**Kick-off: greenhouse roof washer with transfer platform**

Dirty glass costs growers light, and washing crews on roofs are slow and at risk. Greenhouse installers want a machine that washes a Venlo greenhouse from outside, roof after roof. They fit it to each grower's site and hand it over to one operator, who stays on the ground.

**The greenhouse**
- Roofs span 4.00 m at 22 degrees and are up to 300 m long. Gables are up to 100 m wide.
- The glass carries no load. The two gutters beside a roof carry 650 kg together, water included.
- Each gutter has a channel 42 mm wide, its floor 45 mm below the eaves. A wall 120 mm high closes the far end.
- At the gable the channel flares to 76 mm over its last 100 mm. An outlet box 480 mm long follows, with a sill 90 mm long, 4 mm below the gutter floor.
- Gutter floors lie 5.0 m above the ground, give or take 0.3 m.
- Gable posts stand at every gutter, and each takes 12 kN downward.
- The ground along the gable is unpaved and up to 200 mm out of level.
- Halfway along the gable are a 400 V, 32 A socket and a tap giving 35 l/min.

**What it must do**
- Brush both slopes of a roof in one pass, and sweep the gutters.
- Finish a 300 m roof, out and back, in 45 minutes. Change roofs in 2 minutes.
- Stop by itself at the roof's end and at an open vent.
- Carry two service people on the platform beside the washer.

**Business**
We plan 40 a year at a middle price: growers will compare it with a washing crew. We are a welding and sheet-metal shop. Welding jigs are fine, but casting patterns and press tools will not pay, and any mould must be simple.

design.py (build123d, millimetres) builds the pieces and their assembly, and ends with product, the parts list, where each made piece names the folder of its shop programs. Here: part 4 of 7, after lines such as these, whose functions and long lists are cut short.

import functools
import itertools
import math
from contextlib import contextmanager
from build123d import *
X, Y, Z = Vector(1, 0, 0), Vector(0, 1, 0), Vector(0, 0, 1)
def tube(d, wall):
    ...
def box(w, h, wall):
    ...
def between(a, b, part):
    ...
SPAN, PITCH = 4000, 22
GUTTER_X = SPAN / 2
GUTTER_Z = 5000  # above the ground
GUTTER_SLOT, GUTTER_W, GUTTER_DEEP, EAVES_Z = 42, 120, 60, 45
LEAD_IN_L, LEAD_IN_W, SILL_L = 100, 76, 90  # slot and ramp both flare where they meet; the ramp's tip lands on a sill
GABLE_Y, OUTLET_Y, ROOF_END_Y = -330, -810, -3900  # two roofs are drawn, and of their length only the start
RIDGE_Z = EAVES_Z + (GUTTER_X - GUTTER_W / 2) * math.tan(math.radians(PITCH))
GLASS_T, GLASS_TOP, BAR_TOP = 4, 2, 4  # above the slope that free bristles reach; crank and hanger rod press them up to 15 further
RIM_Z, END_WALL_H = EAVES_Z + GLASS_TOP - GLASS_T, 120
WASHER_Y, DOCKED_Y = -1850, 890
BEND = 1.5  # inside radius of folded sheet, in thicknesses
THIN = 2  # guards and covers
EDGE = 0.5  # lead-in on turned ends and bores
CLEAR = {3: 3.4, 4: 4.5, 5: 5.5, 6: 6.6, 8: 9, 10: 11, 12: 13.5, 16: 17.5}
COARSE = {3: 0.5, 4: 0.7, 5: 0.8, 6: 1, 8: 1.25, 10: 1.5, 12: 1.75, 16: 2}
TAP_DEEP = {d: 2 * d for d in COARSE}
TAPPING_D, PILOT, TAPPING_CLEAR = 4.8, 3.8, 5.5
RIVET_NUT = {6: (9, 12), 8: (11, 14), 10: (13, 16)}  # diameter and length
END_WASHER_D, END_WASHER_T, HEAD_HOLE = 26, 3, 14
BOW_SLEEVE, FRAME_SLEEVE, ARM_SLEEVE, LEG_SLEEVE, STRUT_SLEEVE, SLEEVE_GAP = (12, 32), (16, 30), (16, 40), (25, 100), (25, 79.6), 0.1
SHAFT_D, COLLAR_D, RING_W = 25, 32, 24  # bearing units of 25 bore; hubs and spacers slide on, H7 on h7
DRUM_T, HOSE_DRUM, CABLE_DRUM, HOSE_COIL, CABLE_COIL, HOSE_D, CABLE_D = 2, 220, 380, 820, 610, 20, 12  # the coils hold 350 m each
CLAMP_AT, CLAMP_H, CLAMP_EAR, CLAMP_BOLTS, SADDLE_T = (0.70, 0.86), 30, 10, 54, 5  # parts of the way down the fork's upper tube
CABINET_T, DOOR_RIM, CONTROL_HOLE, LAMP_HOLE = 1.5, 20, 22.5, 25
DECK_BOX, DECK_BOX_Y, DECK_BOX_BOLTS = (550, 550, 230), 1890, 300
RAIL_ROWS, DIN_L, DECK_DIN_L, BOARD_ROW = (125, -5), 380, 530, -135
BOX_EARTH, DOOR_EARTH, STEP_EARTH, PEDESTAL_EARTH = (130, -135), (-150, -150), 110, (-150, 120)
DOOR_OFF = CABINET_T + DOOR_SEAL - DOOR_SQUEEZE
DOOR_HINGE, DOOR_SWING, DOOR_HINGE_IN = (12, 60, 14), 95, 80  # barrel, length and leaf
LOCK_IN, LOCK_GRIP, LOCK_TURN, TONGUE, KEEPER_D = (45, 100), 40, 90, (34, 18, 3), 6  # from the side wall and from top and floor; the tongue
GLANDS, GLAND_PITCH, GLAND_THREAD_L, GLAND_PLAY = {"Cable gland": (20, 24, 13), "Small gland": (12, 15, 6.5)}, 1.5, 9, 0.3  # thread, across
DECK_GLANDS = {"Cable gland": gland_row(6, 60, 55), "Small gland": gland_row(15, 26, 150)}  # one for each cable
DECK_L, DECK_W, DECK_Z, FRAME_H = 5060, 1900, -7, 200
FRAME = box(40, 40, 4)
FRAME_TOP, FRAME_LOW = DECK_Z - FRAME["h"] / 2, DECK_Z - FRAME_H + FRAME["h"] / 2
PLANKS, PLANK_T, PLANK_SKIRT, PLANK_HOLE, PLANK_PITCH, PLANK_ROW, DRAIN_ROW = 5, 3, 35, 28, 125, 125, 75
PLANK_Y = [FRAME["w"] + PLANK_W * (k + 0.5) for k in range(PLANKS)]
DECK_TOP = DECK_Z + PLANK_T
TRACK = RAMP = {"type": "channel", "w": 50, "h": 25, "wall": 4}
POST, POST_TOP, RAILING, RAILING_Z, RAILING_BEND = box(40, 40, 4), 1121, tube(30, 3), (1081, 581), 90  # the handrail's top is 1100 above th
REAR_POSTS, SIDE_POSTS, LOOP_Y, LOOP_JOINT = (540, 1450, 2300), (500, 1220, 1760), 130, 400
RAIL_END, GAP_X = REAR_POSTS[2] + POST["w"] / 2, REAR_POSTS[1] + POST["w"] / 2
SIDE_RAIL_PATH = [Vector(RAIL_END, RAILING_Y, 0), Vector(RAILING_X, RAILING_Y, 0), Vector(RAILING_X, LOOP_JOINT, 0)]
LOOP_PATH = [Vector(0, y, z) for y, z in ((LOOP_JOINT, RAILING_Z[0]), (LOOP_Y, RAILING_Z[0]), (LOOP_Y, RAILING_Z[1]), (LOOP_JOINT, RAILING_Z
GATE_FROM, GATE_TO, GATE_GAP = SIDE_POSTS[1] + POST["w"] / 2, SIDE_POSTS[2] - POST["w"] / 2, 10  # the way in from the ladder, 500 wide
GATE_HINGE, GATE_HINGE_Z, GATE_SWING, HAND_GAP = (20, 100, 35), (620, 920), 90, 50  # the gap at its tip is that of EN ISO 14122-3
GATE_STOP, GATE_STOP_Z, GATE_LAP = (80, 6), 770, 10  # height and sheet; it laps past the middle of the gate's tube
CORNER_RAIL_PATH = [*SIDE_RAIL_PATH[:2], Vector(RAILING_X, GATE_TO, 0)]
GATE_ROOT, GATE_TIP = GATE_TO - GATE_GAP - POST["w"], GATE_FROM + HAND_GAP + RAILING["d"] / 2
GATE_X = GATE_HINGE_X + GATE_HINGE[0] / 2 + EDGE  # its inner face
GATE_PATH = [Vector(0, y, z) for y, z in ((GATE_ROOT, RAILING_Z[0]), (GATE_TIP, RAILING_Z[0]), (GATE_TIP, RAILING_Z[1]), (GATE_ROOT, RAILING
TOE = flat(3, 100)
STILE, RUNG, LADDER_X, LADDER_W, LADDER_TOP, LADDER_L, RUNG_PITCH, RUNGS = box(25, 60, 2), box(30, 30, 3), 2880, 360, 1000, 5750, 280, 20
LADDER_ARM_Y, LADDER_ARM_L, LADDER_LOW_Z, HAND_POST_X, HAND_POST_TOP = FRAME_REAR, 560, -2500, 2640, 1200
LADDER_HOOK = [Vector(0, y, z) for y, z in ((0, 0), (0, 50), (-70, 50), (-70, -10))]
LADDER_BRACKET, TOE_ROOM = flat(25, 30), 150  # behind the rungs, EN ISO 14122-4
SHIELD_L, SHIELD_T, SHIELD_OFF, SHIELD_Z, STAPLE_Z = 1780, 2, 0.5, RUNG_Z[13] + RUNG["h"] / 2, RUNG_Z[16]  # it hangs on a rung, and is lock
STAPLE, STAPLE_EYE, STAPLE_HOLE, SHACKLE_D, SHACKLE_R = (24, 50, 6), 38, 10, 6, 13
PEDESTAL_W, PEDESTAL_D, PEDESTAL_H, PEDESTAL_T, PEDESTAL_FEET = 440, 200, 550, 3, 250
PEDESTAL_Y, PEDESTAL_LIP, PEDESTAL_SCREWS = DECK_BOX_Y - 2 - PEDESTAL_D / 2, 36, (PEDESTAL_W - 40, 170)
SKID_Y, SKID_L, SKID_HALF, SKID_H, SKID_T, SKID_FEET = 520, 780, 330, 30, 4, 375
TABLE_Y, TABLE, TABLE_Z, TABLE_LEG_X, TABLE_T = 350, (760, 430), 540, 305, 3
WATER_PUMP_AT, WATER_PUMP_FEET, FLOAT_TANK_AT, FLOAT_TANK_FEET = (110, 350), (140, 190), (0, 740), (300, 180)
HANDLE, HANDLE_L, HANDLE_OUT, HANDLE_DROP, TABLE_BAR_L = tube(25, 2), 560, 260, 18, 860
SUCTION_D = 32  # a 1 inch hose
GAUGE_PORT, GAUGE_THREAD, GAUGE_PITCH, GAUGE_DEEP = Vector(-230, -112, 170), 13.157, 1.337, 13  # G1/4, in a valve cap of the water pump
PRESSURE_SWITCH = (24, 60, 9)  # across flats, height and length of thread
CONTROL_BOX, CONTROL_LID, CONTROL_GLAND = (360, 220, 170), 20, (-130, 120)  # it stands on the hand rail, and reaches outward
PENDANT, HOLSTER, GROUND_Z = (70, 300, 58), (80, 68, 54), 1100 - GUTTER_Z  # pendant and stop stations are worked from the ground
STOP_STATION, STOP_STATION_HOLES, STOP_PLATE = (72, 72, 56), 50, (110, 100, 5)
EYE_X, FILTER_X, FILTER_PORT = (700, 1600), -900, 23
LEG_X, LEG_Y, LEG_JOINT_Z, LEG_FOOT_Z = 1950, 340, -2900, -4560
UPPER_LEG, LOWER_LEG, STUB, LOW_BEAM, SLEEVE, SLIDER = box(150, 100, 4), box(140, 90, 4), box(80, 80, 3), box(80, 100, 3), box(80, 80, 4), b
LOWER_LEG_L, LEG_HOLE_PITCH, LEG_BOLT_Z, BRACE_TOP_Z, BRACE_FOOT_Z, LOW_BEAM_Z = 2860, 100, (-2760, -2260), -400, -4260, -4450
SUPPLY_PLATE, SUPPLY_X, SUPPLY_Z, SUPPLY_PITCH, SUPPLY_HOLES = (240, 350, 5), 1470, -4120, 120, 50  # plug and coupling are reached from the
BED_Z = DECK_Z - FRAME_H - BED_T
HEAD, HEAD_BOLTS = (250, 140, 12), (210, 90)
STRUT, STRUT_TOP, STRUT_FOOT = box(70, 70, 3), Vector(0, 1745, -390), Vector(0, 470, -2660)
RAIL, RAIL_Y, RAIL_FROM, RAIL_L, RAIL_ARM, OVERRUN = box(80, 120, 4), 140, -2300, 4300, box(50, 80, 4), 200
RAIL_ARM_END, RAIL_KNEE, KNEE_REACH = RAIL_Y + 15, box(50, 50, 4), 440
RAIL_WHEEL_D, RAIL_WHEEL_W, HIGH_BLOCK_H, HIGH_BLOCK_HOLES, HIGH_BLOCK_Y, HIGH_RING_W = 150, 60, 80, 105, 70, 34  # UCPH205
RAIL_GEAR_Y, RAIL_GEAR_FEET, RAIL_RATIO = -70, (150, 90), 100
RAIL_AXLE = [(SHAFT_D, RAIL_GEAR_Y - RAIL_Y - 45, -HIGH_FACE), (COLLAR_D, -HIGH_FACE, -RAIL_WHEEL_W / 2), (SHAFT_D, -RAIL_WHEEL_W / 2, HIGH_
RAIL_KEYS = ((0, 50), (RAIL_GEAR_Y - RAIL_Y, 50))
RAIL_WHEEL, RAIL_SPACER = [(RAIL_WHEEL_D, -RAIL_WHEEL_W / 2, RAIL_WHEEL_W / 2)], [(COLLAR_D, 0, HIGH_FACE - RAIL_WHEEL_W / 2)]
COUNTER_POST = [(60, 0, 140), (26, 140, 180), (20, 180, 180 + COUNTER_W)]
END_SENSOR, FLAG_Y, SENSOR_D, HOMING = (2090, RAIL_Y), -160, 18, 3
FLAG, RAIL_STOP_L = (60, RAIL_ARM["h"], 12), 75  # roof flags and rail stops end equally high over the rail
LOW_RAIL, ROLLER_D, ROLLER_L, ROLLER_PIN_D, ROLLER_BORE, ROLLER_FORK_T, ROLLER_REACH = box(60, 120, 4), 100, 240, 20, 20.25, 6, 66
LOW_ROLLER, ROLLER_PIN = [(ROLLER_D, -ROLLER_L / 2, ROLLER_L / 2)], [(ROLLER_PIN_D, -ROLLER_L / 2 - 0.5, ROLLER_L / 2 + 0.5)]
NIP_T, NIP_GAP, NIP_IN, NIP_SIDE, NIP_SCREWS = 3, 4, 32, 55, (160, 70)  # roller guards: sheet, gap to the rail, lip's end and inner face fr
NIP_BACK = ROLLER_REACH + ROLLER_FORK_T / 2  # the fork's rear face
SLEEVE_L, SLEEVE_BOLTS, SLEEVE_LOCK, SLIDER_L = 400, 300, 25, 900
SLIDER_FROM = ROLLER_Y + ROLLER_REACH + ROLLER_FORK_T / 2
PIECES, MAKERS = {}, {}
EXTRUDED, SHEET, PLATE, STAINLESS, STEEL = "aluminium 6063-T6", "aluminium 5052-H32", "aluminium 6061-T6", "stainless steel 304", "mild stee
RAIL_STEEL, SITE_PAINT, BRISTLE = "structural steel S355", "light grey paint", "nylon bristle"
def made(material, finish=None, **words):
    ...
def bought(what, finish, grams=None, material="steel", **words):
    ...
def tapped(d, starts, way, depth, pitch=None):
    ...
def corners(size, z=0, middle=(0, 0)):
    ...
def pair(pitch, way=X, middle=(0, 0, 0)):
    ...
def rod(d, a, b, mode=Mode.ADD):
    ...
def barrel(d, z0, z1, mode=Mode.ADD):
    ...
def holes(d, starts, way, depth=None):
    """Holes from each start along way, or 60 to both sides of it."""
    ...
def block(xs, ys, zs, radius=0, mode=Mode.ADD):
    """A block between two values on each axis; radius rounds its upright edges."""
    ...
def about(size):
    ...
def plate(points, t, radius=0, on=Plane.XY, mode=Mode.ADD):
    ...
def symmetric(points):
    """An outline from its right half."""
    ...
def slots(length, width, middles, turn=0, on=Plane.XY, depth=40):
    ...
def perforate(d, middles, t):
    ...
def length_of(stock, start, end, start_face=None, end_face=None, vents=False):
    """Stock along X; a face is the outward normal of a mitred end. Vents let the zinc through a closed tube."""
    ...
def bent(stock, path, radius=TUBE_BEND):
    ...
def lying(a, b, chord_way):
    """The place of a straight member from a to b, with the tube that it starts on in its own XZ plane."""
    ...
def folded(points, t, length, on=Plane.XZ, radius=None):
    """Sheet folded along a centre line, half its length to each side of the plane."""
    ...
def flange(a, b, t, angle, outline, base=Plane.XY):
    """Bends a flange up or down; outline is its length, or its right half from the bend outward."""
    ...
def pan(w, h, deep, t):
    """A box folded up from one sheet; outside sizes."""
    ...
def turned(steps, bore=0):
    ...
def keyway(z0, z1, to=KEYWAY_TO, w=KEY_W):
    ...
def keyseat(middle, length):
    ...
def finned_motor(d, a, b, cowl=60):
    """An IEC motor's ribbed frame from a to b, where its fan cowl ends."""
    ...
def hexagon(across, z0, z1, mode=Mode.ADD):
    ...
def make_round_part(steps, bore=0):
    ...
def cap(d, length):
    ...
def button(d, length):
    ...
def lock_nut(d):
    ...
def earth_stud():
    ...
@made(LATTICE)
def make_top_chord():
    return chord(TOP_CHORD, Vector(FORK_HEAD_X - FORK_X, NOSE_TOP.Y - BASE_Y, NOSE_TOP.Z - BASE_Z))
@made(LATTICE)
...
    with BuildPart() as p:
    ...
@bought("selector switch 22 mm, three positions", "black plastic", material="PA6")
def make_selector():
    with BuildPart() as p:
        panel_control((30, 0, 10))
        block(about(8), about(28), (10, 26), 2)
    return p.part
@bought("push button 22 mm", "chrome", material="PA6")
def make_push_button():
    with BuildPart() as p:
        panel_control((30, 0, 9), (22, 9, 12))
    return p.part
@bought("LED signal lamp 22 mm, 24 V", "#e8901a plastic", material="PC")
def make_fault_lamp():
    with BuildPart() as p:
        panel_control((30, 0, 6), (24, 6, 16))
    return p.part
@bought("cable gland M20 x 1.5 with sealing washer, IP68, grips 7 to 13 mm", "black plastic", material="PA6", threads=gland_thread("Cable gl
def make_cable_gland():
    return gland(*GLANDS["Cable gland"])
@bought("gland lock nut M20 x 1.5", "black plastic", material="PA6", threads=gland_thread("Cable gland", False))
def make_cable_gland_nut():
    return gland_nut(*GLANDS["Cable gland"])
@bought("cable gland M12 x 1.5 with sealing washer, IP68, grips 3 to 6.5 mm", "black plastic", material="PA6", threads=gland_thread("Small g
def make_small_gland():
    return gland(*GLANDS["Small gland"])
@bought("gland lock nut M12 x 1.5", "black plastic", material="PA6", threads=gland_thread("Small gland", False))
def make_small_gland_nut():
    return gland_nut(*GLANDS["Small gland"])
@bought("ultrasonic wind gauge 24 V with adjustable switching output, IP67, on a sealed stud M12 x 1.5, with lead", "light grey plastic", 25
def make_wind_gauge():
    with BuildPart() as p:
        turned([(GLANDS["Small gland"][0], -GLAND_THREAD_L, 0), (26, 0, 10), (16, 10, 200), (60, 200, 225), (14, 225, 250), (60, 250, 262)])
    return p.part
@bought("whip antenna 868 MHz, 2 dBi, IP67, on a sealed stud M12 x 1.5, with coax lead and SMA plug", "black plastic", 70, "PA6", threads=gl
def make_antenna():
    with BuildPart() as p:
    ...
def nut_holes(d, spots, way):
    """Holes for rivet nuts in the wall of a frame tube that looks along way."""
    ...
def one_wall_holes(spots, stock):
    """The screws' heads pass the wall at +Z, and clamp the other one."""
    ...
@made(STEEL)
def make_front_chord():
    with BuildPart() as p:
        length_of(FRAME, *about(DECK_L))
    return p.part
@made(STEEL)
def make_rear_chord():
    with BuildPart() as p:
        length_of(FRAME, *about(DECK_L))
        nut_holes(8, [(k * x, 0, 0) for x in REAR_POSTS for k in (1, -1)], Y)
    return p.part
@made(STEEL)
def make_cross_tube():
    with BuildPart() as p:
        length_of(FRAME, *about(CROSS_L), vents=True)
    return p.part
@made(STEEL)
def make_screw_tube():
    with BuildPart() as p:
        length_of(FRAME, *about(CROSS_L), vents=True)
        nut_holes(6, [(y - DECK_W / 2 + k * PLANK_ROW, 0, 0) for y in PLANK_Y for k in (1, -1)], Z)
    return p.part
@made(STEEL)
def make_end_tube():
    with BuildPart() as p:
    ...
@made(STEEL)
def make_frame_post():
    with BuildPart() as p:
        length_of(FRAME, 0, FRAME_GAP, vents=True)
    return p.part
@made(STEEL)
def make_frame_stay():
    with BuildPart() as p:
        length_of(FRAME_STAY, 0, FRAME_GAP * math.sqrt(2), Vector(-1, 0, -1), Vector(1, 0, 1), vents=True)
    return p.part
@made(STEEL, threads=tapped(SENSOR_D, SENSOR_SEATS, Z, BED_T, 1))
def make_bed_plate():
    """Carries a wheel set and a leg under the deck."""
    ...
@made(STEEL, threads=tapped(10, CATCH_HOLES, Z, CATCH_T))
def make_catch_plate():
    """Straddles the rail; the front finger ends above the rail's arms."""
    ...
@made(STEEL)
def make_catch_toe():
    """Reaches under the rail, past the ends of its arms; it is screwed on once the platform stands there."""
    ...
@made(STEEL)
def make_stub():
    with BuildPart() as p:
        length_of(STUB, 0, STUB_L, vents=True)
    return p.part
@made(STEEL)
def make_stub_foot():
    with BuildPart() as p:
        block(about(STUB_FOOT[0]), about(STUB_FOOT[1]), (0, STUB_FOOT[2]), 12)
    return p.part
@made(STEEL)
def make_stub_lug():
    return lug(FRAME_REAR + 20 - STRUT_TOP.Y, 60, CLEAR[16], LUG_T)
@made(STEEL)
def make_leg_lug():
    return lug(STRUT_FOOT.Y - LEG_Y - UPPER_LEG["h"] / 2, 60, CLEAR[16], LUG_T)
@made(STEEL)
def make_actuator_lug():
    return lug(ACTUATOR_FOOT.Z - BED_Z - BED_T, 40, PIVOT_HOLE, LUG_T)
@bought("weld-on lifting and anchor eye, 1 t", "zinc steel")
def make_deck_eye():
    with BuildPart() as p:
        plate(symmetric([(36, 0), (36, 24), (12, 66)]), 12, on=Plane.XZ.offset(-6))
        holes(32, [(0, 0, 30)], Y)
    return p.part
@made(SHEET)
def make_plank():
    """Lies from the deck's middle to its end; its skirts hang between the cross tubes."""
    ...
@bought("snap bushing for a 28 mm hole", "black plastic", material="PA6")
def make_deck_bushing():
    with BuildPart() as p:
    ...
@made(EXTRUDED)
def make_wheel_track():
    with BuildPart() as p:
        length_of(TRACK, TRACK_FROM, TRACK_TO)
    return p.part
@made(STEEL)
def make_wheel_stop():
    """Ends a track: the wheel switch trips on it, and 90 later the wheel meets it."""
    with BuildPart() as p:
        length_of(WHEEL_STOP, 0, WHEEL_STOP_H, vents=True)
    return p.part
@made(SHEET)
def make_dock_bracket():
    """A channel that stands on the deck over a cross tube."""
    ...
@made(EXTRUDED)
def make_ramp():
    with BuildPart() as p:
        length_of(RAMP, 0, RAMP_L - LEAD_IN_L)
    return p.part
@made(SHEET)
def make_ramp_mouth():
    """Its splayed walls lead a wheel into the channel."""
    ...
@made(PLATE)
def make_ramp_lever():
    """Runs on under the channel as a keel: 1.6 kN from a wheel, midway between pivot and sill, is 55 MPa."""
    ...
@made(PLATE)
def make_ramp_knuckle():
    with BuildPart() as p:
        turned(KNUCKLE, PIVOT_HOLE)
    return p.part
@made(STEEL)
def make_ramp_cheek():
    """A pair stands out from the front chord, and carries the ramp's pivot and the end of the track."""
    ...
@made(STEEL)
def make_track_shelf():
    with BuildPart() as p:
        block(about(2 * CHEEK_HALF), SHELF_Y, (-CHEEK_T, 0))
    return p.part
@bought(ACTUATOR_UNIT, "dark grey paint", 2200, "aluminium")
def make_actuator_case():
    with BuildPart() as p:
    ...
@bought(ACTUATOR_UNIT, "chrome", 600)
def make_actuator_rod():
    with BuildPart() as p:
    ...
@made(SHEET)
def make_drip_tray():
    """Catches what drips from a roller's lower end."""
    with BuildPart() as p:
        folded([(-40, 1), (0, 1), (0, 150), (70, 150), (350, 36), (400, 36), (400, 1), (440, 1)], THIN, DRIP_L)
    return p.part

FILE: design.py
# ================================================================ platform: railing, ladder, cabinet stand and pump set

def post(top, rails):
    with BuildPart() as p:
        length_of(POST, DECK_Z - FRAME_H, top)
        one_wall_holes([(z, 0, 0) for z in (FRAME_TOP, FRAME_LOW)], POST)
        if rails:
            holes(RAILING["d"] + 0.4, [(z, 0, 0) for z in rails], Y)
    return p.part


@made(EXTRUDED)
def make_railing_post():
    return post(POST_TOP, RAILING_Z)


@made(EXTRUDED)
def make_hand_post():
    return post(HAND_POST_TOP, ())


@bought("ribbed plug for 40 mm square tube", "light grey plastic", material="HDPE")
def make_post_plug():
    with BuildPart() as p:
        block(about(POST["w"]), about(POST["h"]), (0, 5), POST["r"])
        block(about(POST["w"] - 2 * POST["wall"] + 0.08), about(POST["h"] - 2 * POST["wall"] + 0.08), (-14, 0), 2)  # its ribs are left out
        block(about(28), about(28), (-14, 1), mode=Mode.SUBTRACT)
    return p.part


@made(EXTRUDED)
def make_hand_rail():
    with BuildPart() as p:
        length_of(RAILING, -RAIL_END, RAIL_END)
    return p.part


@made(EXTRUDED)
def make_knee_rail():
    """Ends short, where the gutter brush passes through the railing."""
    with BuildPart() as p:
        length_of(RAILING, -RAIL_END, GAP_X)
    return p.part


@made(EXTRUDED)
def make_side_rail():
    with BuildPart() as p:
        bent(RAILING, SIDE_RAIL_PATH, RAILING_BEND)
    return p.part


@made(EXTRUDED)
def make_corner_rail():
    with BuildPart() as p:
        bent(RAILING, CORNER_RAIL_PATH, RAILING_BEND)
    return p.part


@made(EXTRUDED)
def make_short_rail():
    with BuildPart() as p:
        length_of(RAILING, LOOP_JOINT, GATE_FROM)
    return p.part


@made(EXTRUDED)
def make_gate_loop():
    with BuildPart() as p:
        bent(RAILING, GATE_PATH, RAILING_BEND)
    return p.part


@made(EXTRUDED)
def make_gate_stile():
    with BuildPart() as p:
        length_of(POST, RAILING_Z[1] - RAILING["d"], RAILING_Z[0] + RAILING["d"])
    return p.part


GATE_SWITCH = Vector(GATE_X + 6, GATE_TIP - RAILING["d"] / 2 - 6, GATE_STOP_Z)
GATE_STOP_Y = GATE_FROM - POST["w"]


@made(SHEET)
def make_gate_stop():
    """Reaches round from the post to the gate's outer side, so that the gate opens only toward the deck; it carries the gate's switch."""
    high, t = GATE_STOP
    heel, outside = GATE_STOP_Y - t / 2, GATE_X + RAILING["d"] + t / 2
    with BuildPart() as p:
        folded([(DECK_L / 2, heel), (outside, heel), (outside, GATE_TIP + GATE_LAP)], t, high, Plane.XY)
        holes(SENSOR_D + 0.5, [(GATE_SWITCH.X, heel, 0)], Y)
    return p.part


@bought("inductive safety switch M18 x 1, 24 V, two channels, factor 1: range 12 on aluminium", "#e8c312 plastic", 110, "brass", threads=SENSOR_THREAD)
def make_gate_switch():
    return make_round_part(SENSOR_BODY)


GATE_UNIT = "aluminium weld-on gate hinge 20 x 100 with closing spring and stop"


@bought(GATE_UNIT, "aluminium", material=PLATE)
def make_gate_hinge_pin():
    return hinge_pin_half(GATE_HINGE, GATE_HINGE[0] / 2 + EDGE, True)


@bought(GATE_UNIT, "aluminium", material=PLATE)
def make_gate_hinge_socket():
    return hinge_socket_half(GATE_HINGE, GATE_SWING, True)


@made(EXTRUDED)
def make_rail_loop():
    with BuildPart() as p:
        bent(RAILING, LOOP_PATH, RAILING_BEND)
    return p.part


@made(EXTRUDED)
def make_rear_toe_board():
    with BuildPart() as p:
        length_of(TOE, -DECK_L / 2, GAP_X)
    return p.part


@made(EXTRUDED)
def make_side_toe_board():
    with BuildPart() as p:
        length_of(TOE, 0, DECK_W - TOE["w"] - 1)
    return p.part


@made(EXTRUDED)
def make_short_toe_board():
    with BuildPart() as p:
        length_of(TOE, 0, GATE_FROM)
    return p.part


STILE_X = [LADDER_X + k * LADDER_W / 2 for k in (-1, 1)]
LADDER_BRACKET_L = TOE_ROOM - (STILE["h"] - RUNG["w"]) / 2


@made(EXTRUDED)
def make_ladder_stile():
    with BuildPart() as p:
        length_of(STILE, LADDER_TOP - LADDER_L, LADDER_TOP)
        one_wall_holes([(z, 0, 0) for z in (FRAME_TOP, FRAME_LOW, LADDER_LOW_Z)], STILE)
    return p.part


@bought("ladder end cap 60 x 25 with top hook", "light grey plastic", 70, "PA6")
def make_stile_cap():
    with BuildPart() as p:
        bent(tube(16, 4), LADDER_HOOK, 25)
        block(about(STILE["w"]), about(STILE["h"]), (0, 6), STILE["r"])
        block(*(about(STILE[side] - 2 * STILE["wall"] + 0.08) for side in "wh"), (-20, 0), 2)  # its ribs are left out
    return p.part


@made(EXTRUDED)
def make_ladder_rung():
    with BuildPart() as p:
        length_of(RUNG, *about(LADDER_W - STILE["w"]))
    return p.part


@made(STEEL)
def make_ladder_arm():
    with BuildPart() as p:
        length_of(FRAME, DECK_L / 2, DECK_L / 2 + LADDER_ARM_L)
        nut_holes(8, [(HAND_POST_X, 0, 0)], Y)
    return p.part


@made(STEEL, threads=tapped(8, [(0, 0, 0)], X, 22))
def make_ladder_bracket():
    with BuildPart() as p:
        length_of(LADDER_BRACKET, 0, LADDER_BRACKET_L)
        holes(8, [(0, 0, 0)], X, 22)
    return p.part


LADDER_STAY = (Vector(LEG_X + 30, LEG_Y + UPPER_LEG["h"] / 2, LADDER_LOW_Z), Vector(DECK_L / 2 + 70, LADDER_ARM_Y - FRAME["w"] / 2, LADDER_LOW_Z))


@made(STEEL)
def make_ladder_stay():
    face = lying(*LADDER_STAY, Z).to_local_coords(LADDER_STAY[0] + Y)
    with BuildPart() as p:
        length_of(FRAME, 0, (LADDER_STAY[1] - LADDER_STAY[0]).length, -face, face, vents=True)
    return p.part


SHIELD_TOP = SHIELD_Z - BEND * SHIELD_T


@made(SHEET)
def make_climb_shield():
    """Its top edge hooks over a rung; a slot takes the staple, and another the hand."""
    half, hook = (LADDER_W + STILE["w"]) / 2 - 1, (LADDER_W - STILE["w"]) / 2 - 3
    reach = (STILE["h"] + RUNG["w"]) / 2
    with BuildPart() as p:
        block((-half, half), (-SHIELD_L, 0), (0, SHIELD_T))
        flange((half, -SHIELD_L), (half, 0), SHIELD_T, 90, 36)
        flange((-half, 0), (-half, -SHIELD_L), SHIELD_T, 90, 36)
        top = flange((hook, 0), (-hook, 0), SHIELD_T, 90, reach)
        flange((hook, reach), (-hook, reach), SHIELD_T, 90, 14, top)
        block(about(STAPLE[2] + 10), [STAPLE_Z - SHIELD_TOP + STAPLE[0] / 2 - drop for drop in (STAPLE[0] + 12, 0)], (0, SHIELD_T), 3, Mode.SUBTRACT)
        slots(130, 32, [(0, STAPLE_Z - SHIELD_TOP - 220)], depth=2 * SHIELD_T)
    return p.part


@made(SHEET)
def make_shield_staple():
    with BuildPart() as p:
        block(about(STAPLE[0]), (0, STAPLE[1]), about(STAPLE[2]))
        fillet(p.edges().filter_by(Axis.Z).group_by(Axis.Y)[-1], 10)
        holes(STAPLE_HOLE, [(0, STAPLE_EYE, 0)], Z)
    return p.part


PADLOCK_UNIT, SHACKLE_LEG = "padlock 40 mm", 34


@bought(PADLOCK_UNIT, "chrome")
def make_padlock_shackle():
    with BuildPart() as p:
        u_shape(SHACKLE_D, SHACKLE_R, SHACKLE_LEG)
    return p.part


@bought(PADLOCK_UNIT, "brass", material="brass")
def make_padlock_body():
    with BuildPart() as p:
        block(about(2 * SHACKLE_R + 14), about(16), (-SHACKLE_LEG - 20, 16 - SHACKLE_LEG), 6)
        holes(SHACKLE_D, pair(2 * SHACKLE_R, X, (0, 0, -SHACKLE_LEG)), Z, 16)
    return p.part


@made(SHEET)
def make_pedestal():
    half, back = (PEDESTAL_W - PEDESTAL_T) / 2, (PEDESTAL_D - PEDESTAL_T) / 2
    with BuildPart() as p:
        folded(symmetric([(half, back), (half, -back), (half - PEDESTAL_LIP, -back)][::-1]), PEDESTAL_T, PEDESTAL_H - 2 * PEDESTAL_T, Plane.XY)
        for z in about(210):
            plate(symmetric([(65, z - 75), (65, z + 75)]), PEDESTAL_W, 20, Plane.YZ.offset(-PEDESTAL_W / 2), Mode.SUBTRACT)
        holes(6, [(PEDESTAL_EARTH[0], PEDESTAL_D / 2, PEDESTAL_EARTH[1])], Y)
        holes(PILOT, [(v.X, -PEDESTAL_D / 2, v.Y) for v in corners(PEDESTAL_SCREWS)], Y)
    return p.part


@made(SHEET)
def make_pedestal_cover():
    """Comes off for work on the glands under the cabinet."""
    with BuildPart() as p:
        block(about(PEDESTAL_W - 10), about(PEDESTAL_H - 2 * PEDESTAL_T - 4), (0, THIN), 4)
        perforate(TAPPING_CLEAR, corners(PEDESTAL_SCREWS), THIN)
    return p.part


PEDESTAL_BOLTS = corners((2 * PEDESTAL_FEET, 2 * DRAIN_ROW), 0, (0, PLANK_Y[-1]))


@made(SHEET)
def make_pedestal_foot():
    with BuildPart() as p:
        block(about(2 * PEDESTAL_FEET + 40), (PLANK_Y[-1] - DRAIN_ROW - 20 - PEDESTAL_Y, PEDESTAL_D / 2 + 6), (0, PEDESTAL_T), 10)
        block(about(PEDESTAL_W - 24), about(110), (0, PEDESTAL_T), 20, Mode.SUBTRACT)
        perforate(CLEAR[8], [v - Y * PEDESTAL_Y for v in PEDESTAL_BOLTS], PEDESTAL_T)
    return p.part


@made(SHEET)
def make_pedestal_top():
    with BuildPart() as p:
        block(about(PEDESTAL_W + 12), about(PEDESTAL_D + 12), (0, PEDESTAL_T), 10)
        perforate(CLEAR[6], pair(DECK_BOX_BOLTS, X, (0, DECK_BOX_Y - DECK_BOX[2] / 2 - PEDESTAL_Y)), PEDESTAL_T)
        for name, ((x, z), *_) in DECK_GLANDS.items():
            wide = GLANDS[name][1] + 22
            slots(wide - 2 * x, wide, [(0, DECK_BOX_Y - z - PEDESTAL_Y)])
    return p.part


SKID_BOLTS = [Vector(k * SKID_FEET, y, 0) for y in (PLANK_Y[0] + DRAIN_ROW, PLANK_Y[1] + DRAIN_ROW) for k in (1, -1)]
SKID_TOP = DECK_TOP + SKID_H
PRESSURE_SWITCH_AT = Vector(*WATER_PUMP_AT, SKID_TOP) + GAUGE_PORT


@made(SHEET)
def make_pump_skid():
    with BuildPart() as p:
        folded(symmetric([(SKID_FEET + 22, SKID_T / 2), (SKID_HALF + 14, SKID_T / 2), (SKID_HALF, SKID_H - SKID_T / 2)]), SKID_T, SKID_L)
        holes(CLEAR[8], [v - Y * SKID_Y for v in SKID_BOLTS + corners(WATER_PUMP_FEET, 0, WATER_PUMP_AT) + corners(FLOAT_TANK_FEET, 0, FLOAT_TANK_AT)], Z)
    return p.part


@made(SHEET)
def make_table_leg():
    high = TABLE_Z - TABLE_T - SKID_TOP
    with BuildPart() as p:
        plate(symmetric([(0, 190), (110, 190), (150, 0), (205, 0), (165, high)]), SKID_T)
        slots(130, 34, [(0, high - 70)])
    return p.part


@made(SHEET, "#6f6a6a paint")
def make_table_top():
    with BuildPart() as p:
        pan(*TABLE, 30, TABLE_T)
    return p.part


@made(EXTRUDED)
def make_table_handle():
    with BuildPart() as p:
        length_of(HANDLE, HANDLE_OUT - HANDLE_L, HANDLE_OUT)
    return p.part


@made(EXTRUDED)
def make_table_bar():
    with BuildPart() as p:
        length_of(HANDLE, *about(TABLE_BAR_L))
    return p.part


@bought("ribbed plug for 25 mm round tube", "black plastic", material="HDPE")
def make_handle_plug():
    return make_round_part([(HANDLE["d"] - 2 * HANDLE["wall"] + 0.1, -12, 0), (HANDLE["d"], 0, 4)])


@bought("plunger pump 30 l/min 70 bar with unloader and gauge port, on motor 400 V 4 kW", "black paint", 48000,
        threads=tapped(8, corners(WATER_PUMP_FEET), Z, 16) + tapped(GAUGE_THREAD, [GAUGE_PORT], -Z, GAUGE_DEEP, GAUGE_PITCH))
def make_water_pump():
    with BuildPart() as p:
        finned_motor(220, (-160, 0, 118), (170, 0, 118))
        block(about(180), about(225), (0, 26), 8)
        block((-70, 50), about(110), (210, 275), 8)
        rod(160, (-160, 0, 118), (-205, 0, 118))
        block((-345, -205), (-70, 70), (55, 180), 15)
        block((-340, -210), (-150, -70), (75, 155), 6)
        for x in (-320, -275, -230):
            rod(28, (x, -112, 150), (x, -112, 170))
        rod(34, (-275, -170, 60), (-275, -170, 260))
        rod(24, (-275, -170, 115), (-275, -140, 115))
        holes(8, corners(WATER_PUMP_FEET), Z, 16)
        holes(GAUGE_THREAD, [GAUGE_PORT], -Z, GAUGE_DEEP)
    return p.part


@bought("pressure switch G1/4 with seal, set between 10 and 20 bar, bears 300 bar, 24 V, IP67, with lead", "stainless steel", 100, STAINLESS,
        threads=[{"male": True, "d": GAUGE_THREAD, "pitch": GAUGE_PITCH, "from": [0, 0, 0], "to": [0, 0, -PRESSURE_SWITCH[2]]}])
def make_pressure_switch():
    across, high, thread = PRESSURE_SWITCH
    with BuildPart() as p:
        turned([(GAUGE_THREAD, -thread, 0), (across - 2, 0, high)])
        hexagon(across, 0, high / 3)
    return p.part


@bought("float tank 45 l with valve, filter, lid and threaded inserts", "black plastic", 5000, "HDPE", threads=tapped(8, corners(FLOAT_TANK_FEET), Z, 16))
def make_float_tank():
    with BuildPart() as p:
        block(about(470), about(310), (0, 350), 30)
        block(about(458), about(298), (20, 344), 24, Mode.SUBTRACT)
        barrel(190, 350, 372)
        barrel(150, 362, 372, Mode.SUBTRACT)
        holes(SUCTION_D + 1, [(-150, -160, 60)], Y, 20)
        holes(HOSE_D + 1, [(150, 140, 290)], Y, 20)
        holes(8, corners(FLOAT_TANK_FEET), Z, 16)
    return p.part


CONTROL_SCREWS, CONTROL_LID_OFF = pair(CONTROL_BOX[1], Y, (0, 0, CONTROL_BOX[2] - 8)), (1 + BEND) * CABINET_T


@made(SHEET)
def make_control_box():
    """Holds the deck's second emergency stop, in the end that faces the roof; its corners are welded."""
    long, high, deep = CONTROL_BOX
    with BuildPart() as p:
        pan(*CONTROL_BOX, CABINET_T)
        holes(CONTROL_HOLE, [(-long / 2, 0, deep / 2)], X)
        holes(gland_hole("Small gland"), [(CONTROL_GLAND[0], -high / 2, CONTROL_GLAND[1])], Y)
        holes(PILOT, CONTROL_SCREWS, Y)
    return p.part


@made(SHEET)
def make_control_lid():
    with BuildPart() as p:
        pan(*(side + 2 * CABINET_T for side in CONTROL_BOX[:2]), CONTROL_LID + CABINET_T, CABINET_T)
        holes(TAPPING_CLEAR, [(v.X, v.Y, CONTROL_BOX[2] + CONTROL_LID_OFF - v.Z) for v in CONTROL_SCREWS], Y)
    return p.part


@bought("hand-held pendant station with seven buttons and two-channel emergency stop, IP65", "#e8c312 plastic", 700, "PP")
def make_pendant():
    wide, long, deep = PENDANT
    with BuildPart() as p:
        block(about(wide), about(long), (0, deep), 16)
        for k in range(7):
            rod(22, (0, 120 - 31 * k, deep), (0, 120 - 31 * k, deep + 6))
        rod(40, (0, -112, deep), (0, -112, deep + 26))
        with Locations(Plane((0, long / 2, deep / 2), z_dir=Y)):
            Cone(15, 8, 50, align=(Align.CENTER, Align.CENTER, Align.MIN))
    return p.part


@made(SHEET)
def make_pendant_holster():
    """The pendant stands in it; its stop button looks out through the notch."""
    with BuildPart() as p:
        pan(*HOLSTER, THIN)
        slots(2 * (HOLSTER[2] - 16), 46, [(0, HOLSTER[2])], 90, Plane.XZ.offset(-HOLSTER[1] / 2), 3 * THIN)
    return p.part


@bought("emergency stop station IP66, two break contacts, with gland and threaded inserts", "#e8c312 plastic", 220, "PC", threads=tapped(5, pair(STOP_STATION_HOLES), Z, 10))
def make_stop_station():
    wide, high, deep = STOP_STATION
    with BuildPart() as p:
        block(about(wide), about(high), (0, deep), 8)
        barrel(26, deep, deep + 18)
        barrel(40, deep + 18, deep + 32)
        fillet(p.edges().sort_by(Axis.Z)[-1], 8)
        rod(16, (0, high / 2, deep / 2), (0, high / 2 + 18, deep / 2))
        holes(5, pair(STOP_STATION_HOLES), Z, 10)
    return p.part


@made(STEEL)
def make_stop_plate():
    with BuildPart() as p:
        block(about(STOP_PLATE[0]), about(STOP_PLATE[1]), (0, STOP_PLATE[2]), 8)
        perforate(CLEAR[5], pair(STOP_STATION_HOLES), STOP_PLATE[2])
    return p.part


STUD = [{"male": True, "d": 10, "pitch": COARSE[10], "from": [0, 0, 12], "to": [0, 0, 0]}]


@bought("high-pressure water filter 1/2 inch, stud M10", "stainless steel", 1500, threads=STUD)
def make_water_filter():
    with BuildPart() as p:
        turned([(70, -245, -45), (84, -45, 0), (10, 0, 12)])
        rod(26, *pair(130, X, (0, 0, -FILTER_PORT)))
    return p.part


SUPPLY_THREADS = tapped(6, pair(SUPPLY_HOLES), -Z, 14)


@bought("appliance inlet CEE 400 V 32 A, IP67, with threaded inserts", "#c8201e plastic", 400, "PA6", threads=SUPPLY_THREADS)
def make_supply_inlet():
    with BuildPart() as p:
        block(about(76), about(90), (-85, 0), 8)
        rod(64, (0, -45, -45), (0, -105, -45))
        holes(58, [(0, -105, -45)], Y, 45)
        holes(6, pair(SUPPLY_HOLES), -Z, 14)
    return p.part


@bought("quick coupling 1 inch on a two-bolt foot", "brass", 650, "brass", threads=SUPPLY_THREADS)
def make_feed_coupling():
    with BuildPart() as p:
        block(about(SUPPLY_HOLES + 18), about(24), (-16, 0), 6)
        barrel(24, -40, -16)
        rod(36, (0, 45, -45), (0, -30, -45))
        rod(52, (0, -30, -45), (0, -55, -45))
        holes(HOSE_D, [(0, 0, -45)], Y)
        holes(6, pair(SUPPLY_HOLES), -Z, 14)
    return p.part


@bought("swivelling strain relief grip for hose or cable, slips at 400 N, stud M10", "stainless steel", threads=STUD)
def make_strain_relief():
    with BuildPart() as p:
        turned([(24, -12, 0), (10, 0, 12)])
        rod(34, *pair(50, Y, (0, 0, -FILTER_PORT)))
        holes(HOSE_D + 1, [(0, 0, -FILTER_PORT)], Y)
    return p.part


# ================================================================ platform: legs, running gear and rails

LEG_TOP_Z = BED_Z - HEAD[2]


@made(STEEL)
def make_leg_head():
    with BuildPart() as p:
        block(about(HEAD[0]), about(HEAD[1]), (0, HEAD[2]), 12)
        perforate(CLEAR[12], corners(HEAD_BOLTS), HEAD[2])
        perforate(30, [(0, 0)], HEAD[2])
    return p.part


@made(STEEL)
def make_upper_leg():
    with BuildPart() as p:
        length_of(UPPER_LEG, LEG_JOINT_Z, LEG_TOP_Z)
        holes(CLEAR[16], [(z, 0, 0) for z in LEG_BOLT_Z], Z)
        holes(LEG_SLEEVE[0], [(BRACE_TOP_Z, 0, 0)], Z)
    return p.part


@made(STEEL)
def make_lower_leg():
    with BuildPart() as p:
        length_of(LOWER_LEG, LEG_FOOT_Z, LEG_FOOT_Z + LOWER_LEG_L)
        holes(CLEAR[16], [(BRACE_FOOT_Z + k * LEG_HOLE_PITCH, 0, 0) for k in range(1, 25)], Z)
        holes(LEG_SLEEVE[0], [(BRACE_FOOT_Z, 0, 0)], Z)
    return p.part


@made(STEEL)
def make_lower_beam():
    with BuildPart() as p:
        length_of(LOW_BEAM, *about(2 * LEG_X - LOWER_LEG["w"]), vents=True)
        holes(RIVET_NUT[10][0], pair(SUPPLY_PITCH, X, (SUPPLY_X, 0, 0)), Y, LOW_BEAM["w"])
    return p.part


SUPPLY_FOOT_Z = LOW_BEAM_Z + LOW_BEAM["h"] / 2


@made(STEEL)
def make_supply_plate():
    wide, high, t = SUPPLY_PLATE
    with BuildPart() as p:
        block(about(wide), (0, high), (0, t))
        fillet(p.edges().filter_by(Axis.Z).group_by(Axis.Y)[-1], 15)
        perforate(CLEAR[6], [v for spot in pair(SUPPLY_PITCH, X, (0, SUPPLY_Z - SUPPLY_FOOT_Z)) for v in pair(SUPPLY_HOLES, X, spot)], t)
    return p.part


STRUT_L = (STRUT_TOP - STRUT_FOOT).length


@made(STEEL)
def make_strut():
    with BuildPart() as p:
        length_of(STRUT, -35, STRUT_L + 35)
        holes(STRUT_SLEEVE[0], [(0, 0, 0), (STRUT_L, 0, 0)], Y)
    return p.part


BRACE_L = math.hypot(2 * LEG_X, BRACE_TOP_Z - BRACE_FOOT_Z)


@bought("wire rope brace 8 mm with eye terminals and turnbuckle", "stainless steel")
def make_cross_brace():
    with BuildPart() as p:
        rod(44, (0, 0, 0), (0, 0, 12))
        rod(44, (BRACE_L, 0, 0), (BRACE_L, 0, 12))
        rod(8, (15, 0, 6), (BRACE_L - 15, 0, 6))
        block((150, 370), about(34), (0, 12), 12)
        block((175, 345), about(18), (0, 12), 4, Mode.SUBTRACT)
        holes(CLEAR[16], [(0, 0, 0), (BRACE_L, 0, 0)], Z)
    return p.part


@made(STEEL)
def make_roller_sleeve():
    with BuildPart() as p:
        length_of(SLEEVE, *about(SLEEVE_L))
        holes(CLEAR[12], pair(SLEEVE_BOLTS), Y)
        holes(CLEAR[8], [(SLEEVE_LOCK, 0, 0)], -Y, SLEEVE["w"])
    return p.part


@bought("weld nut DIN 929 M8", "zinc steel", threads=tapped(8, [(0, 0, 0)], Z, 6.5))
def make_weld_nut():
    with BuildPart() as p:
        hexagon(14, 0, 6.5)
        holes(8, [(0, 0, 0)], Z)
    return p.part


@made(STEEL)
def make_roller_slider():
    with BuildPart() as p:
        length_of(SLIDER, SLIDER_FROM, SLIDER_FROM + SLIDER_L)
        holes(CLEAR[12], [(LEG_Y + SLEEVE_BOLTS / 2 + 50 * k, 0, 0) for k in range(-8, 5)], Y)
    return p.part


@made(STEEL, threads=tapped(6, corners(NIP_SCREWS, NIP_BACK), -Z, ROLLER_FORK_T))
def make_roller_fork():
    """Its arms reach as near to the rail as the guards, and close them at top and bottom."""
    half = ROLLER_PIN[0][2] + ROLLER_FORK_T / 2
    with BuildPart() as p:
        folded(symmetric([(half, NIP_GAP - ROLLER_D / 2), (half, ROLLER_REACH)]), ROLLER_FORK_T, 100)
        holes(CLEAR[10], pair(2 * half), X)
        holes(6, corners(NIP_SCREWS, NIP_BACK), -Z, ROLLER_FORK_T)
    return p.part


@made(SHEET)
def make_roller_guard():
    """Its lip fills the nip between roller and rail on one side; its rear flange is cut out beside the slider."""
    side, back, front = NIP_SIDE + NIP_T / 2, NIP_BACK + NIP_T / 2, NIP_GAP + NIP_T / 2 - ROLLER_D / 2
    with BuildPart() as p:
        folded([(20, back), (side, back), (side, front), (NIP_IN, front)], NIP_T, ROLLER_L - 2, Plane.XY)
        block((0, 45), (back - NIP_T, back + NIP_T), about(90), mode=Mode.SUBTRACT)
        holes(CLEAR[6], [(NIP_SCREWS[1] / 2, back, z) for z in about(NIP_SCREWS[0])], Y)
    return p.part


@made("acetal (POM)", "white plastic")
def make_lower_roller():
    with BuildPart() as p:
        turned(LOW_ROLLER, ROLLER_BORE)
    return p.part


@made(STAINLESS)
def make_roller_pin():
    with BuildPart() as p:
        turned(ROLLER_PIN)
        for k in (1, -1):
            holes(10, [(0, 0, k * ROLLER_PIN[0][2])], -Z * k, TAP_DEEP[10])
    return p.part


@made("alloy steel 42CrMo4", "zinc steel")
def make_rail_axle():
    with BuildPart() as p:
        turned(RAIL_AXLE)
        for seat in RAIL_KEYS:
            keyseat(*seat)
    return p.part


@made("steel C45", "zinc steel")
def make_rail_wheel():
    with BuildPart() as p:
        turned(RAIL_WHEEL, SHAFT_D)
        keyway(*about(RAIL_WHEEL_W))
    return p.part


@made(PLATE)
def make_rail_spacer():
    with BuildPart() as p:
        turned(RAIL_SPACER, SHAFT_D)
    return p.part


HIGH_BLOCK, RAIL_UNIT = "pillow block bearing UCPH205, 25 mm", f"worm gearbox motor 400 V 0.37 kW, {RAIL_RATIO}:1, self-locking, hollow shaft 25"


@bought(HIGH_BLOCK, "#2f6f4f paint", 1100)
def make_high_block():
    with BuildPart() as p:
        pillow_block(HIGH_BLOCK_H, 140, 30, 13, HIGH_BLOCK_HOLES, CLEAR[10], 70)
    return p.part


@bought(HIGH_BLOCK, "steel")
def make_high_ring():
    return inner_ring(HIGH_RING_W, 30)


@bought(RAIL_UNIT, "#3f6fa8 paint", 10500)
def make_rail_motor():
    with BuildPart() as p:
        block(about(120), (-HIGH_BLOCK_H, 84), about(84), 10)
        block(about(176), (-HIGH_BLOCK_H, 12 - HIGH_BLOCK_H), about(116))
        rod(56, (60, 50, 0), (110, 50, 0))
        finned_motor(130, (110, 50, 0), (320, 50, 0), 50)
        holes(CLEAR[10], [(v.X, -HIGH_BLOCK_H, v.Y) for v in corners(RAIL_GEAR_FEET)], Y, 12)
        holes(40.2, [(0, 0, 0)], Z)
        barrel(74.2, *about(30.2), Mode.SUBTRACT)
    return p.part


@bought(RAIL_UNIT, "bronze")
def make_rail_worm_wheel():
    with BuildPart() as p:
        turned([(40, -45, -15), (74, -15, 15), (40, 15, 45)], SHAFT_D)
        keyway(-45, 45)
    return p.part


@made("steel C45", "zinc steel")
def make_counter_post():
    with BuildPart() as p:
        turned(COUNTER_POST)
        holes(16, [(0, 0, 0)], Z, TAP_DEEP[16])
        holes(8, [(0, 0, COUNTER_POST[-1][2])], -Z, TAP_DEEP[8])
    return p.part


@made(STAINLESS)
def make_end_washer():
    with BuildPart() as p:
        barrel(END_WASHER_D, 0, END_WASHER_T)
        perforate(CLEAR[8], [(0, 0)], END_WASHER_T)
    return p.part


@made(RAIL_STEEL, SITE_PAINT)
def make_top_rail():
    with BuildPart() as p:
        length_of(RAIL, 0, RAIL_L)
    return p.part


@made(STEEL, SITE_PAINT)
def make_bottom_rail():
    with BuildPart() as p:
        length_of(LOW_RAIL, 0, RAIL_L)
    return p.part


@made(RAIL_STEEL, SITE_PAINT)
def make_rail_arm():
    with BuildPart() as p:
        length_of(RAIL_ARM, GABLE_Y, RAIL_ARM_END)
    return p.part


@made(RAIL_STEEL, SITE_PAINT)
def make_rail_knee():
    with BuildPart() as p:
        length_of(RAIL_KNEE, 0, KNEE_REACH * math.sqrt(2), Vector(-1, 0, 1), Vector(1, 0, 1))
    return p.part


@made(RAIL_STEEL, SITE_PAINT)
def make_rail_stop():
    """Lies along the rail's end, so that the end sensor stays over it until the wheel meets it."""
    with BuildPart() as p:
        length_of(RAIL_ARM, 0, RAIL_STOP_L)
    return p.part


@made(STEEL, SITE_PAINT)
def make_roof_flag():
    """Tells the two roof sensors that the platform stands in line with a roof; it is welded on with the ramps lined up."""
    with BuildPart() as p:
        block(about(FLAG[0]), (0, RAIL["h"] + FLAG[1]), (0, FLAG[2]))
    return p.part


# ================================================================ the greenhouse that the machine works on

def along_gutter(points, y0, y1, mode=Mode.ADD):
    plate(points, y1 - y0, on=Plane.XZ.offset(-y1), mode=mode)


GUTTER_UNIT = "Venlo box gutter with glazing rims, end wall, and outlet box with sill"
POST_YS = (GABLE_Y - 50, ROOF_END_Y + 200)


@bought(GUTTER_UNIT, "aluminium", material="aluminium")
def make_gutter():
    with BuildPart() as p:
        block(about(GUTTER_W), (ROOF_END_Y, OUTLET_Y), (-GUTTER_DEEP, 0))
        block(about(GUTTER_W - 4), (ROOF_END_Y, OUTLET_Y), (2 - GUTTER_DEEP, -2), mode=Mode.SUBTRACT)
        holes(PILOT, pair(GUTTER_W, X, (0, POST_YS[1], -GUTTER_DEEP / 2)), X)
    return p.part


@bought(GUTTER_UNIT, "aluminium", material="aluminium")
def make_gutter_rims():
    def rim(wide):
        return [(wide / 2, 0), (wide / 2 + 2, 0), (wide / 2 + 2, 24), (GUTTER_W / 2, RIM_Z - 2), (GUTTER_W / 2, RIM_Z), (wide / 2, 26)]

    with BuildPart() as p:
        along_gutter(rim(GUTTER_SLOT), ROOF_END_Y, OUTLET_Y - LEAD_IN_L)
        for wide, y in ((GUTTER_SLOT, OUTLET_Y - LEAD_IN_L), (LEAD_IN_W, OUTLET_Y)):
            with BuildSketch(Plane.XZ.offset(-y)):
                Polygon(*rim(wide), align=None)
        loft(ruled=True)
        mirror(about=Plane.YZ)
        block(about(GUTTER_W), (ROOF_END_Y - 4, ROOF_END_Y), (-GUTTER_DEEP, END_WALL_H))
    return p.part


@bought(GUTTER_UNIT, "aluminium", material="aluminium")
def make_gutter_outlet():
    with BuildPart() as p:
        block(about(GUTTER_W), (OUTLET_Y, GABLE_Y), (-GUTTER_DEEP, RIM_Z))
        block(about(GUTTER_W - 4), (OUTLET_Y, GABLE_Y), (2 - GUTTER_DEEP, -RAMP["wall"] - 5), mode=Mode.SUBTRACT)
        block(about(GUTTER_W - 4), (OUTLET_Y, GABLE_Y), (-RAMP["wall"], RIM_Z), mode=Mode.SUBTRACT)
        block(about(GUTTER_W - 4), (OUTLET_Y + SILL_L, GABLE_Y), (2 - GUTTER_DEEP, 0), mode=Mode.SUBTRACT)
        holes(PILOT, pair(GUTTER_W, X, (0, POST_YS[0], -GUTTER_DEEP / 2)), X)
    return p.part


def roof_band(top, thick):
    eaves = GUTTER_X - GUTTER_W / 2
    return symmetric([(0, RIDGE_Z + top), (eaves, EAVES_Z + top), (eaves, EAVES_Z + top - thick), (0, RIDGE_Z + top - thick)])


@bought("greenhouse roof glass, 4 mm", "clear", material="glass", prop=True)
def make_roof_glass():
    with BuildPart() as p:
        along_gutter(roof_band(GLASS_TOP, GLASS_T), ROOF_END_Y, GABLE_Y)
    return p.part

@bought("greenhouse glazing bars and ridge", "white paint", material="aluminium", prop=True)
def make_glazing_bars():
    with BuildPart() as p:
        for k in range(5):
            y = between(ROOF_END_Y, GABLE_Y - 30, k / 4)
            along_gutter(roof_band(BAR_TOP, BAR_TOP - GLASS_TOP), y, y + 30)
        along_gutter(symmetric([(0, RIDGE_Z + BAR_TOP), *((25, RIDGE_Z - 25 * math.tan(math.radians(PITCH)) + z) for z in (BAR_TOP, GLASS_TOP)), (0, RIDGE_Z + GLASS_TOP)]), ROOF_END_Y, GABLE_Y)
    return p.part


@bought("greenhouse post with gutter saddle", "zinc steel")
def make_greenhouse_post():
    top = GUTTER_Z - GUTTER_DEEP
    with BuildPart() as p:
        length_of(box(100, 60, 4), 0, top - SADDLE_T)
        block((top - SADDLE_T, top + 45), about(100), about(GUTTER_W + 2 * SADDLE_T))
        block((top, top + 45), about(100), about(GUTTER_W), mode=Mode.SUBTRACT)
        holes(TAPPING_CLEAR, pair(GUTTER_W, Z, (top + GUTTER_DEEP / 2, 0, 0)), Z)
    return p.part


# ================================================================ putting it together

PLACES, BOXES, BODIES, BODY_OF, WANTED, JOINTS, LOOPS, COUPLES, DRIVES = {}, {}, {"greenhouse": []}, {}, [], [], [], [], []
STEPS, AT_ONCE, BENDS = [[]], [], []
NOW = {"origin": Vector(), "body": "greenhouse", "x": 1, "y": 1}
DECK, WASHER = Vector(0, 0, GUTTER_Z), Vector(0, WASHER_Y, GUTTER_Z)
JOIN_KINDS = ("weld", "press", "crimp", "glue", "clamp", "snap", "overmould", "rests", "linked")


def both(axes):
    """Runs what follows as it is written, for the right rear, and again mirrored."""
    before = dict(NOW)
    for signs in itertools.product((1, -1), repeat=len(axes)):
        NOW.update(zip(axes, signs))
        yield signs[0]
    NOW.update(before)


def named(text):
    return text.format(side="right" if NOW["x"] > 0 else "left", end="rear" if NOW["y"] > 0 else "front", reel="cable" if NOW["x"] > 0 else "hose")


def handed(v):
    v = Vector(v)
    return Vector(v.X * NOW["x"], v.Y * NOW["y"], v.Z)


def point(v):
    return [round(c, 4) for c in handed(v) + NOW["origin"]]


def heading(v):
    return [round(c, 6) for c in handed(v).normalized()]


def at(origin=(0, 0, 0), z=Z, x=None):
    z = Vector(z)
    return Plane(origin, x_dir=x or (X if abs(z.X) < 0.9 else Y).cross(z).cross(-z), z_dir=z)


def approach(way, far, words):
    if isinstance(way, list):
        return {"path": [list(handed(move)) for move in way], **words}
    return {"from": heading(way), "travel": far, **words} if way is not None else words


def put(name, *spots, way=None, far=120, body=None, flip="y", **words):
    """Places copies, in the order of assembly. A mirrored copy is turned over across its own axis flip; a pair of names is a
    right and a left piece. weld, press and the like name the pieces that it is joined to."""
    odd, paired = NOW["x"] * NOW["y"] < 0, isinstance(name, tuple)
    name = name[odd] if paired else name
    joins = {kind: words.pop(kind) for kind in JOIN_KINDS if kind in words}
    own, body, copies = own_box(name), named(body or NOW["body"]), []
    for spot in spots:
        origin, axes = handed(spot.origin), {"x": handed(spot.x_dir), "y": handed(spot.y_dir), "z": handed(spot.z_dir)}
        if odd and flip:
            origin += axes[flip] * (0 if paired else 2 * tuple(own.center())["xyz".index(flip)])
            axes[flip] = -axes[flip]
        place = Plane(origin + NOW["origin"], x_dir=axes["x"], z_dir=axes["z"])
        PLACES.setdefault(name, []).append(place.location)
        copies.append(copy := f"{name}-{len(PLACES[name])}")
        ends = [tuple(place.from_local_coords(c)) for c in itertools.product(*zip(own.min, own.max))]
        BOXES[copy], BODY_OF[copy] = [(min(v), max(v)) for v in zip(*ends)], body
        BODIES.setdefault(body, []).append(copy)
        WANTED.extend((copy, (names,) if isinstance(names, str) else names, kind) for kind, names in joins.items())
        if AT_ONCE:
            AT_ONCE[-1].append(copy)
        else:
            STEPS[-1].append({"put": [copy], **approach(way, far, words)})
    return copies[0]

@functools.cache
def own_box(name):
    return MAKERS[name]().bounding_box()


def fasten(name, spots, way, far=None, **words):
    """Screws, nuts or pins that lie along way, and go in together from that side. Screws in tapped holes get threadlocker."""
    with together(way, far or round(own_box(name).size.Z) + 10):
        return put(name, *(at(spot, way) for spot in spots), flip=None, **words)


@contextmanager
def together(way=None, far=120):
    AT_ONCE.append([])
    yield
    STEPS[-1].append({"put": AT_ONCE.pop(), **approach(way, far, {})})


@contextmanager
def aside(name, way, far=300, **words):
    """Builds a group on the bench, then brings it in."""
    STEPS.append([])
    yield
    steps = STEPS.pop()
    steps[0] = {"put": steps[0]["put"]} if "put" in steps[0] else steps[0]
    STEPS[-1] += [{"group": named(name), "steps": steps}, {"put": ["@" + named(name)], **approach(way, far, words)}]


@contextmanager
def riding_on(body):
    before, NOW["body"] = NOW["body"], body
    yield
    NOW["body"] = before


def joins():
    """Each copy with those copies of the named pieces that it meets in its own body."""
    found = {}
    for copy, names, kind in WANTED:
        for other in BODIES[BODY_OF[copy]]:
            if other != copy and (other in names or other.rpartition("-")[0] in names) and all(a[0] < b[1] + 0.6 and b[0] < a[1] + 0.6 for a, b in zip(BOXES[copy], BOXES[other])):
                found.setdefault(frozenset((copy, other)), [copy, other, kind])
    return list(found.values())


def joint(name, on, spot, axis, kind="hinge", moves=None, **words):
    JOINTS.append({"name": named(name), "type": kind, "on": named(on), "moves": named(moves or name), "at": point(spot), "axis": [round(c, 6) for c in axis], **words})


def drive(name, fixed, moving, rated, peak, speed, **words):
    DRIVES.append({"joint": named(name), "by": [fixed, moving], "rated": rated, "peak": peak, "speed": speed, **words})


def couple(follows, driver, between_copies, **words):
    COUPLES.append({"follows": named(follows), "drive": named(driver), "between": between_copies, **words})


def copies(name):
    return [place * MAKERS[name]() for place in PLACES[name]]


def bearing(housing, ring, spot, way, body, shaft, far=120):
    with together(way, far):
        put(housing, spot, flip="x")
        put(ring, spot, body=body, press=shaft)  # the ring slides on, and two grub screws lock it


def tube_clamp(spot, tubes):
    up = spot.z_dir
    put("Scaffold clamp", spot, way=up, far=40, clamp=tubes)
    put("Clamp cap", at(spot.origin, -up, spot.x_dir), way=-up, far=30)
    fasten(cap(6, 20), pair(CLAMP_BOLTS, spot.y_dir, spot.origin - up * CLAMP_EAR), -up)


def device_row(y, *names):
    widths = [own_box(name.rstrip(" 123")).size.X + 3 for name in names]
    return {name: (sum(widths[:k]) + (widths[k] - DIN_L) / 2, y) for k, name in enumerate(names)}


DEVICE_AT = {}


def earth_point(spot, way, sheet, t):
    """A stud of its own, pressed in from the sheet's far face, and the nut that holds the wire's lug."""
    put(earth_stud(), at(spot, way), way=-way, far=30, flip=None, press=sheet)
    fasten(lock_nut(6), [Vector(spot) + way * t], way, 25)


def through_sheet(name, spots, out, t, nut_name=None):
    """Glands or an antenna, each drawn onto its seal by a nut inside."""
    fasten(name, spots, out, 30)
    fasten(nut_name or f"{name} nut", [Vector(v) - out * t for v in spots], -out, 15)


def hang_door(name, back, size, controls, hinges):
    """The door is lowered onto its hinge pins while it stands open. The deck's opens 60 degrees behind the docked washer, and fully once that has left."""
    here, body, host = back.from_local_coords, name.lower(), NOW["body"]
    locks = {f"{body} {place} lock": here(spot) for place, spot in zip(("upper", "lower"), lock_spots(size))}
    swing = {"at": point(hinges[0].origin), "axis": list(back.y_dir), "angle": DOOR_SWING - 5}
    with riding_on(body), aside(body, [back.y_dir * 40, back.z_dir * 600], turn=swing):
        put(name, front := Plane(here((0, 0, size[2] + DOOR_OFF)), x_dir=-back.x_dir, z_dir=-back.z_dir))
        put("Door hinge socket", *hinges, way=back.x_dir, far=30, weld=name)
        put(f"{name} seal", front.offset(CABINET_T), way=-back.z_dir, far=40, glue=name)
        earth_point(here((*DOOR_EARTH, size[2] + DOOR_OFF)), -back.z_dir, name, CABINET_T)
        for control, spots in controls.items():
            with together(back.z_dir, 60):
                put(control, *(at(here((x, y, size[2] + DOOR_OFF)), back.z_dir, back.x_dir) for x, y in spots), snap=name)
        for lock, spot in locks.items():
            seat = at(spot, back.z_dir, -back.x_dir)
            with together(back.z_dir, 60):
                case, spindle = put("Lock body", seat, snap=name), put("Lock spindle", seat, body=lock)
            put("Lock tongue", seat, way=-back.z_dir, far=20, body=lock)
            fasten(button(5, 10), [spot + back.z_dir * TONGUE_Z], -back.z_dir, body=lock)
            joint(lock, body, spot, back.z_dir, range=[0, LOCK_TURN], holds_by=[case, spindle])
    JOINTS[-len(locks):-len(locks)] = [{"name": body, "type": "hinge", "on": host, "moves": body, "at": swing["at"], "axis": swing["axis"], "range": [0, DOOR_SWING],
                                       "after": dict.fromkeys(locks, LOCK_TURN), "holds_by": "hand"}]
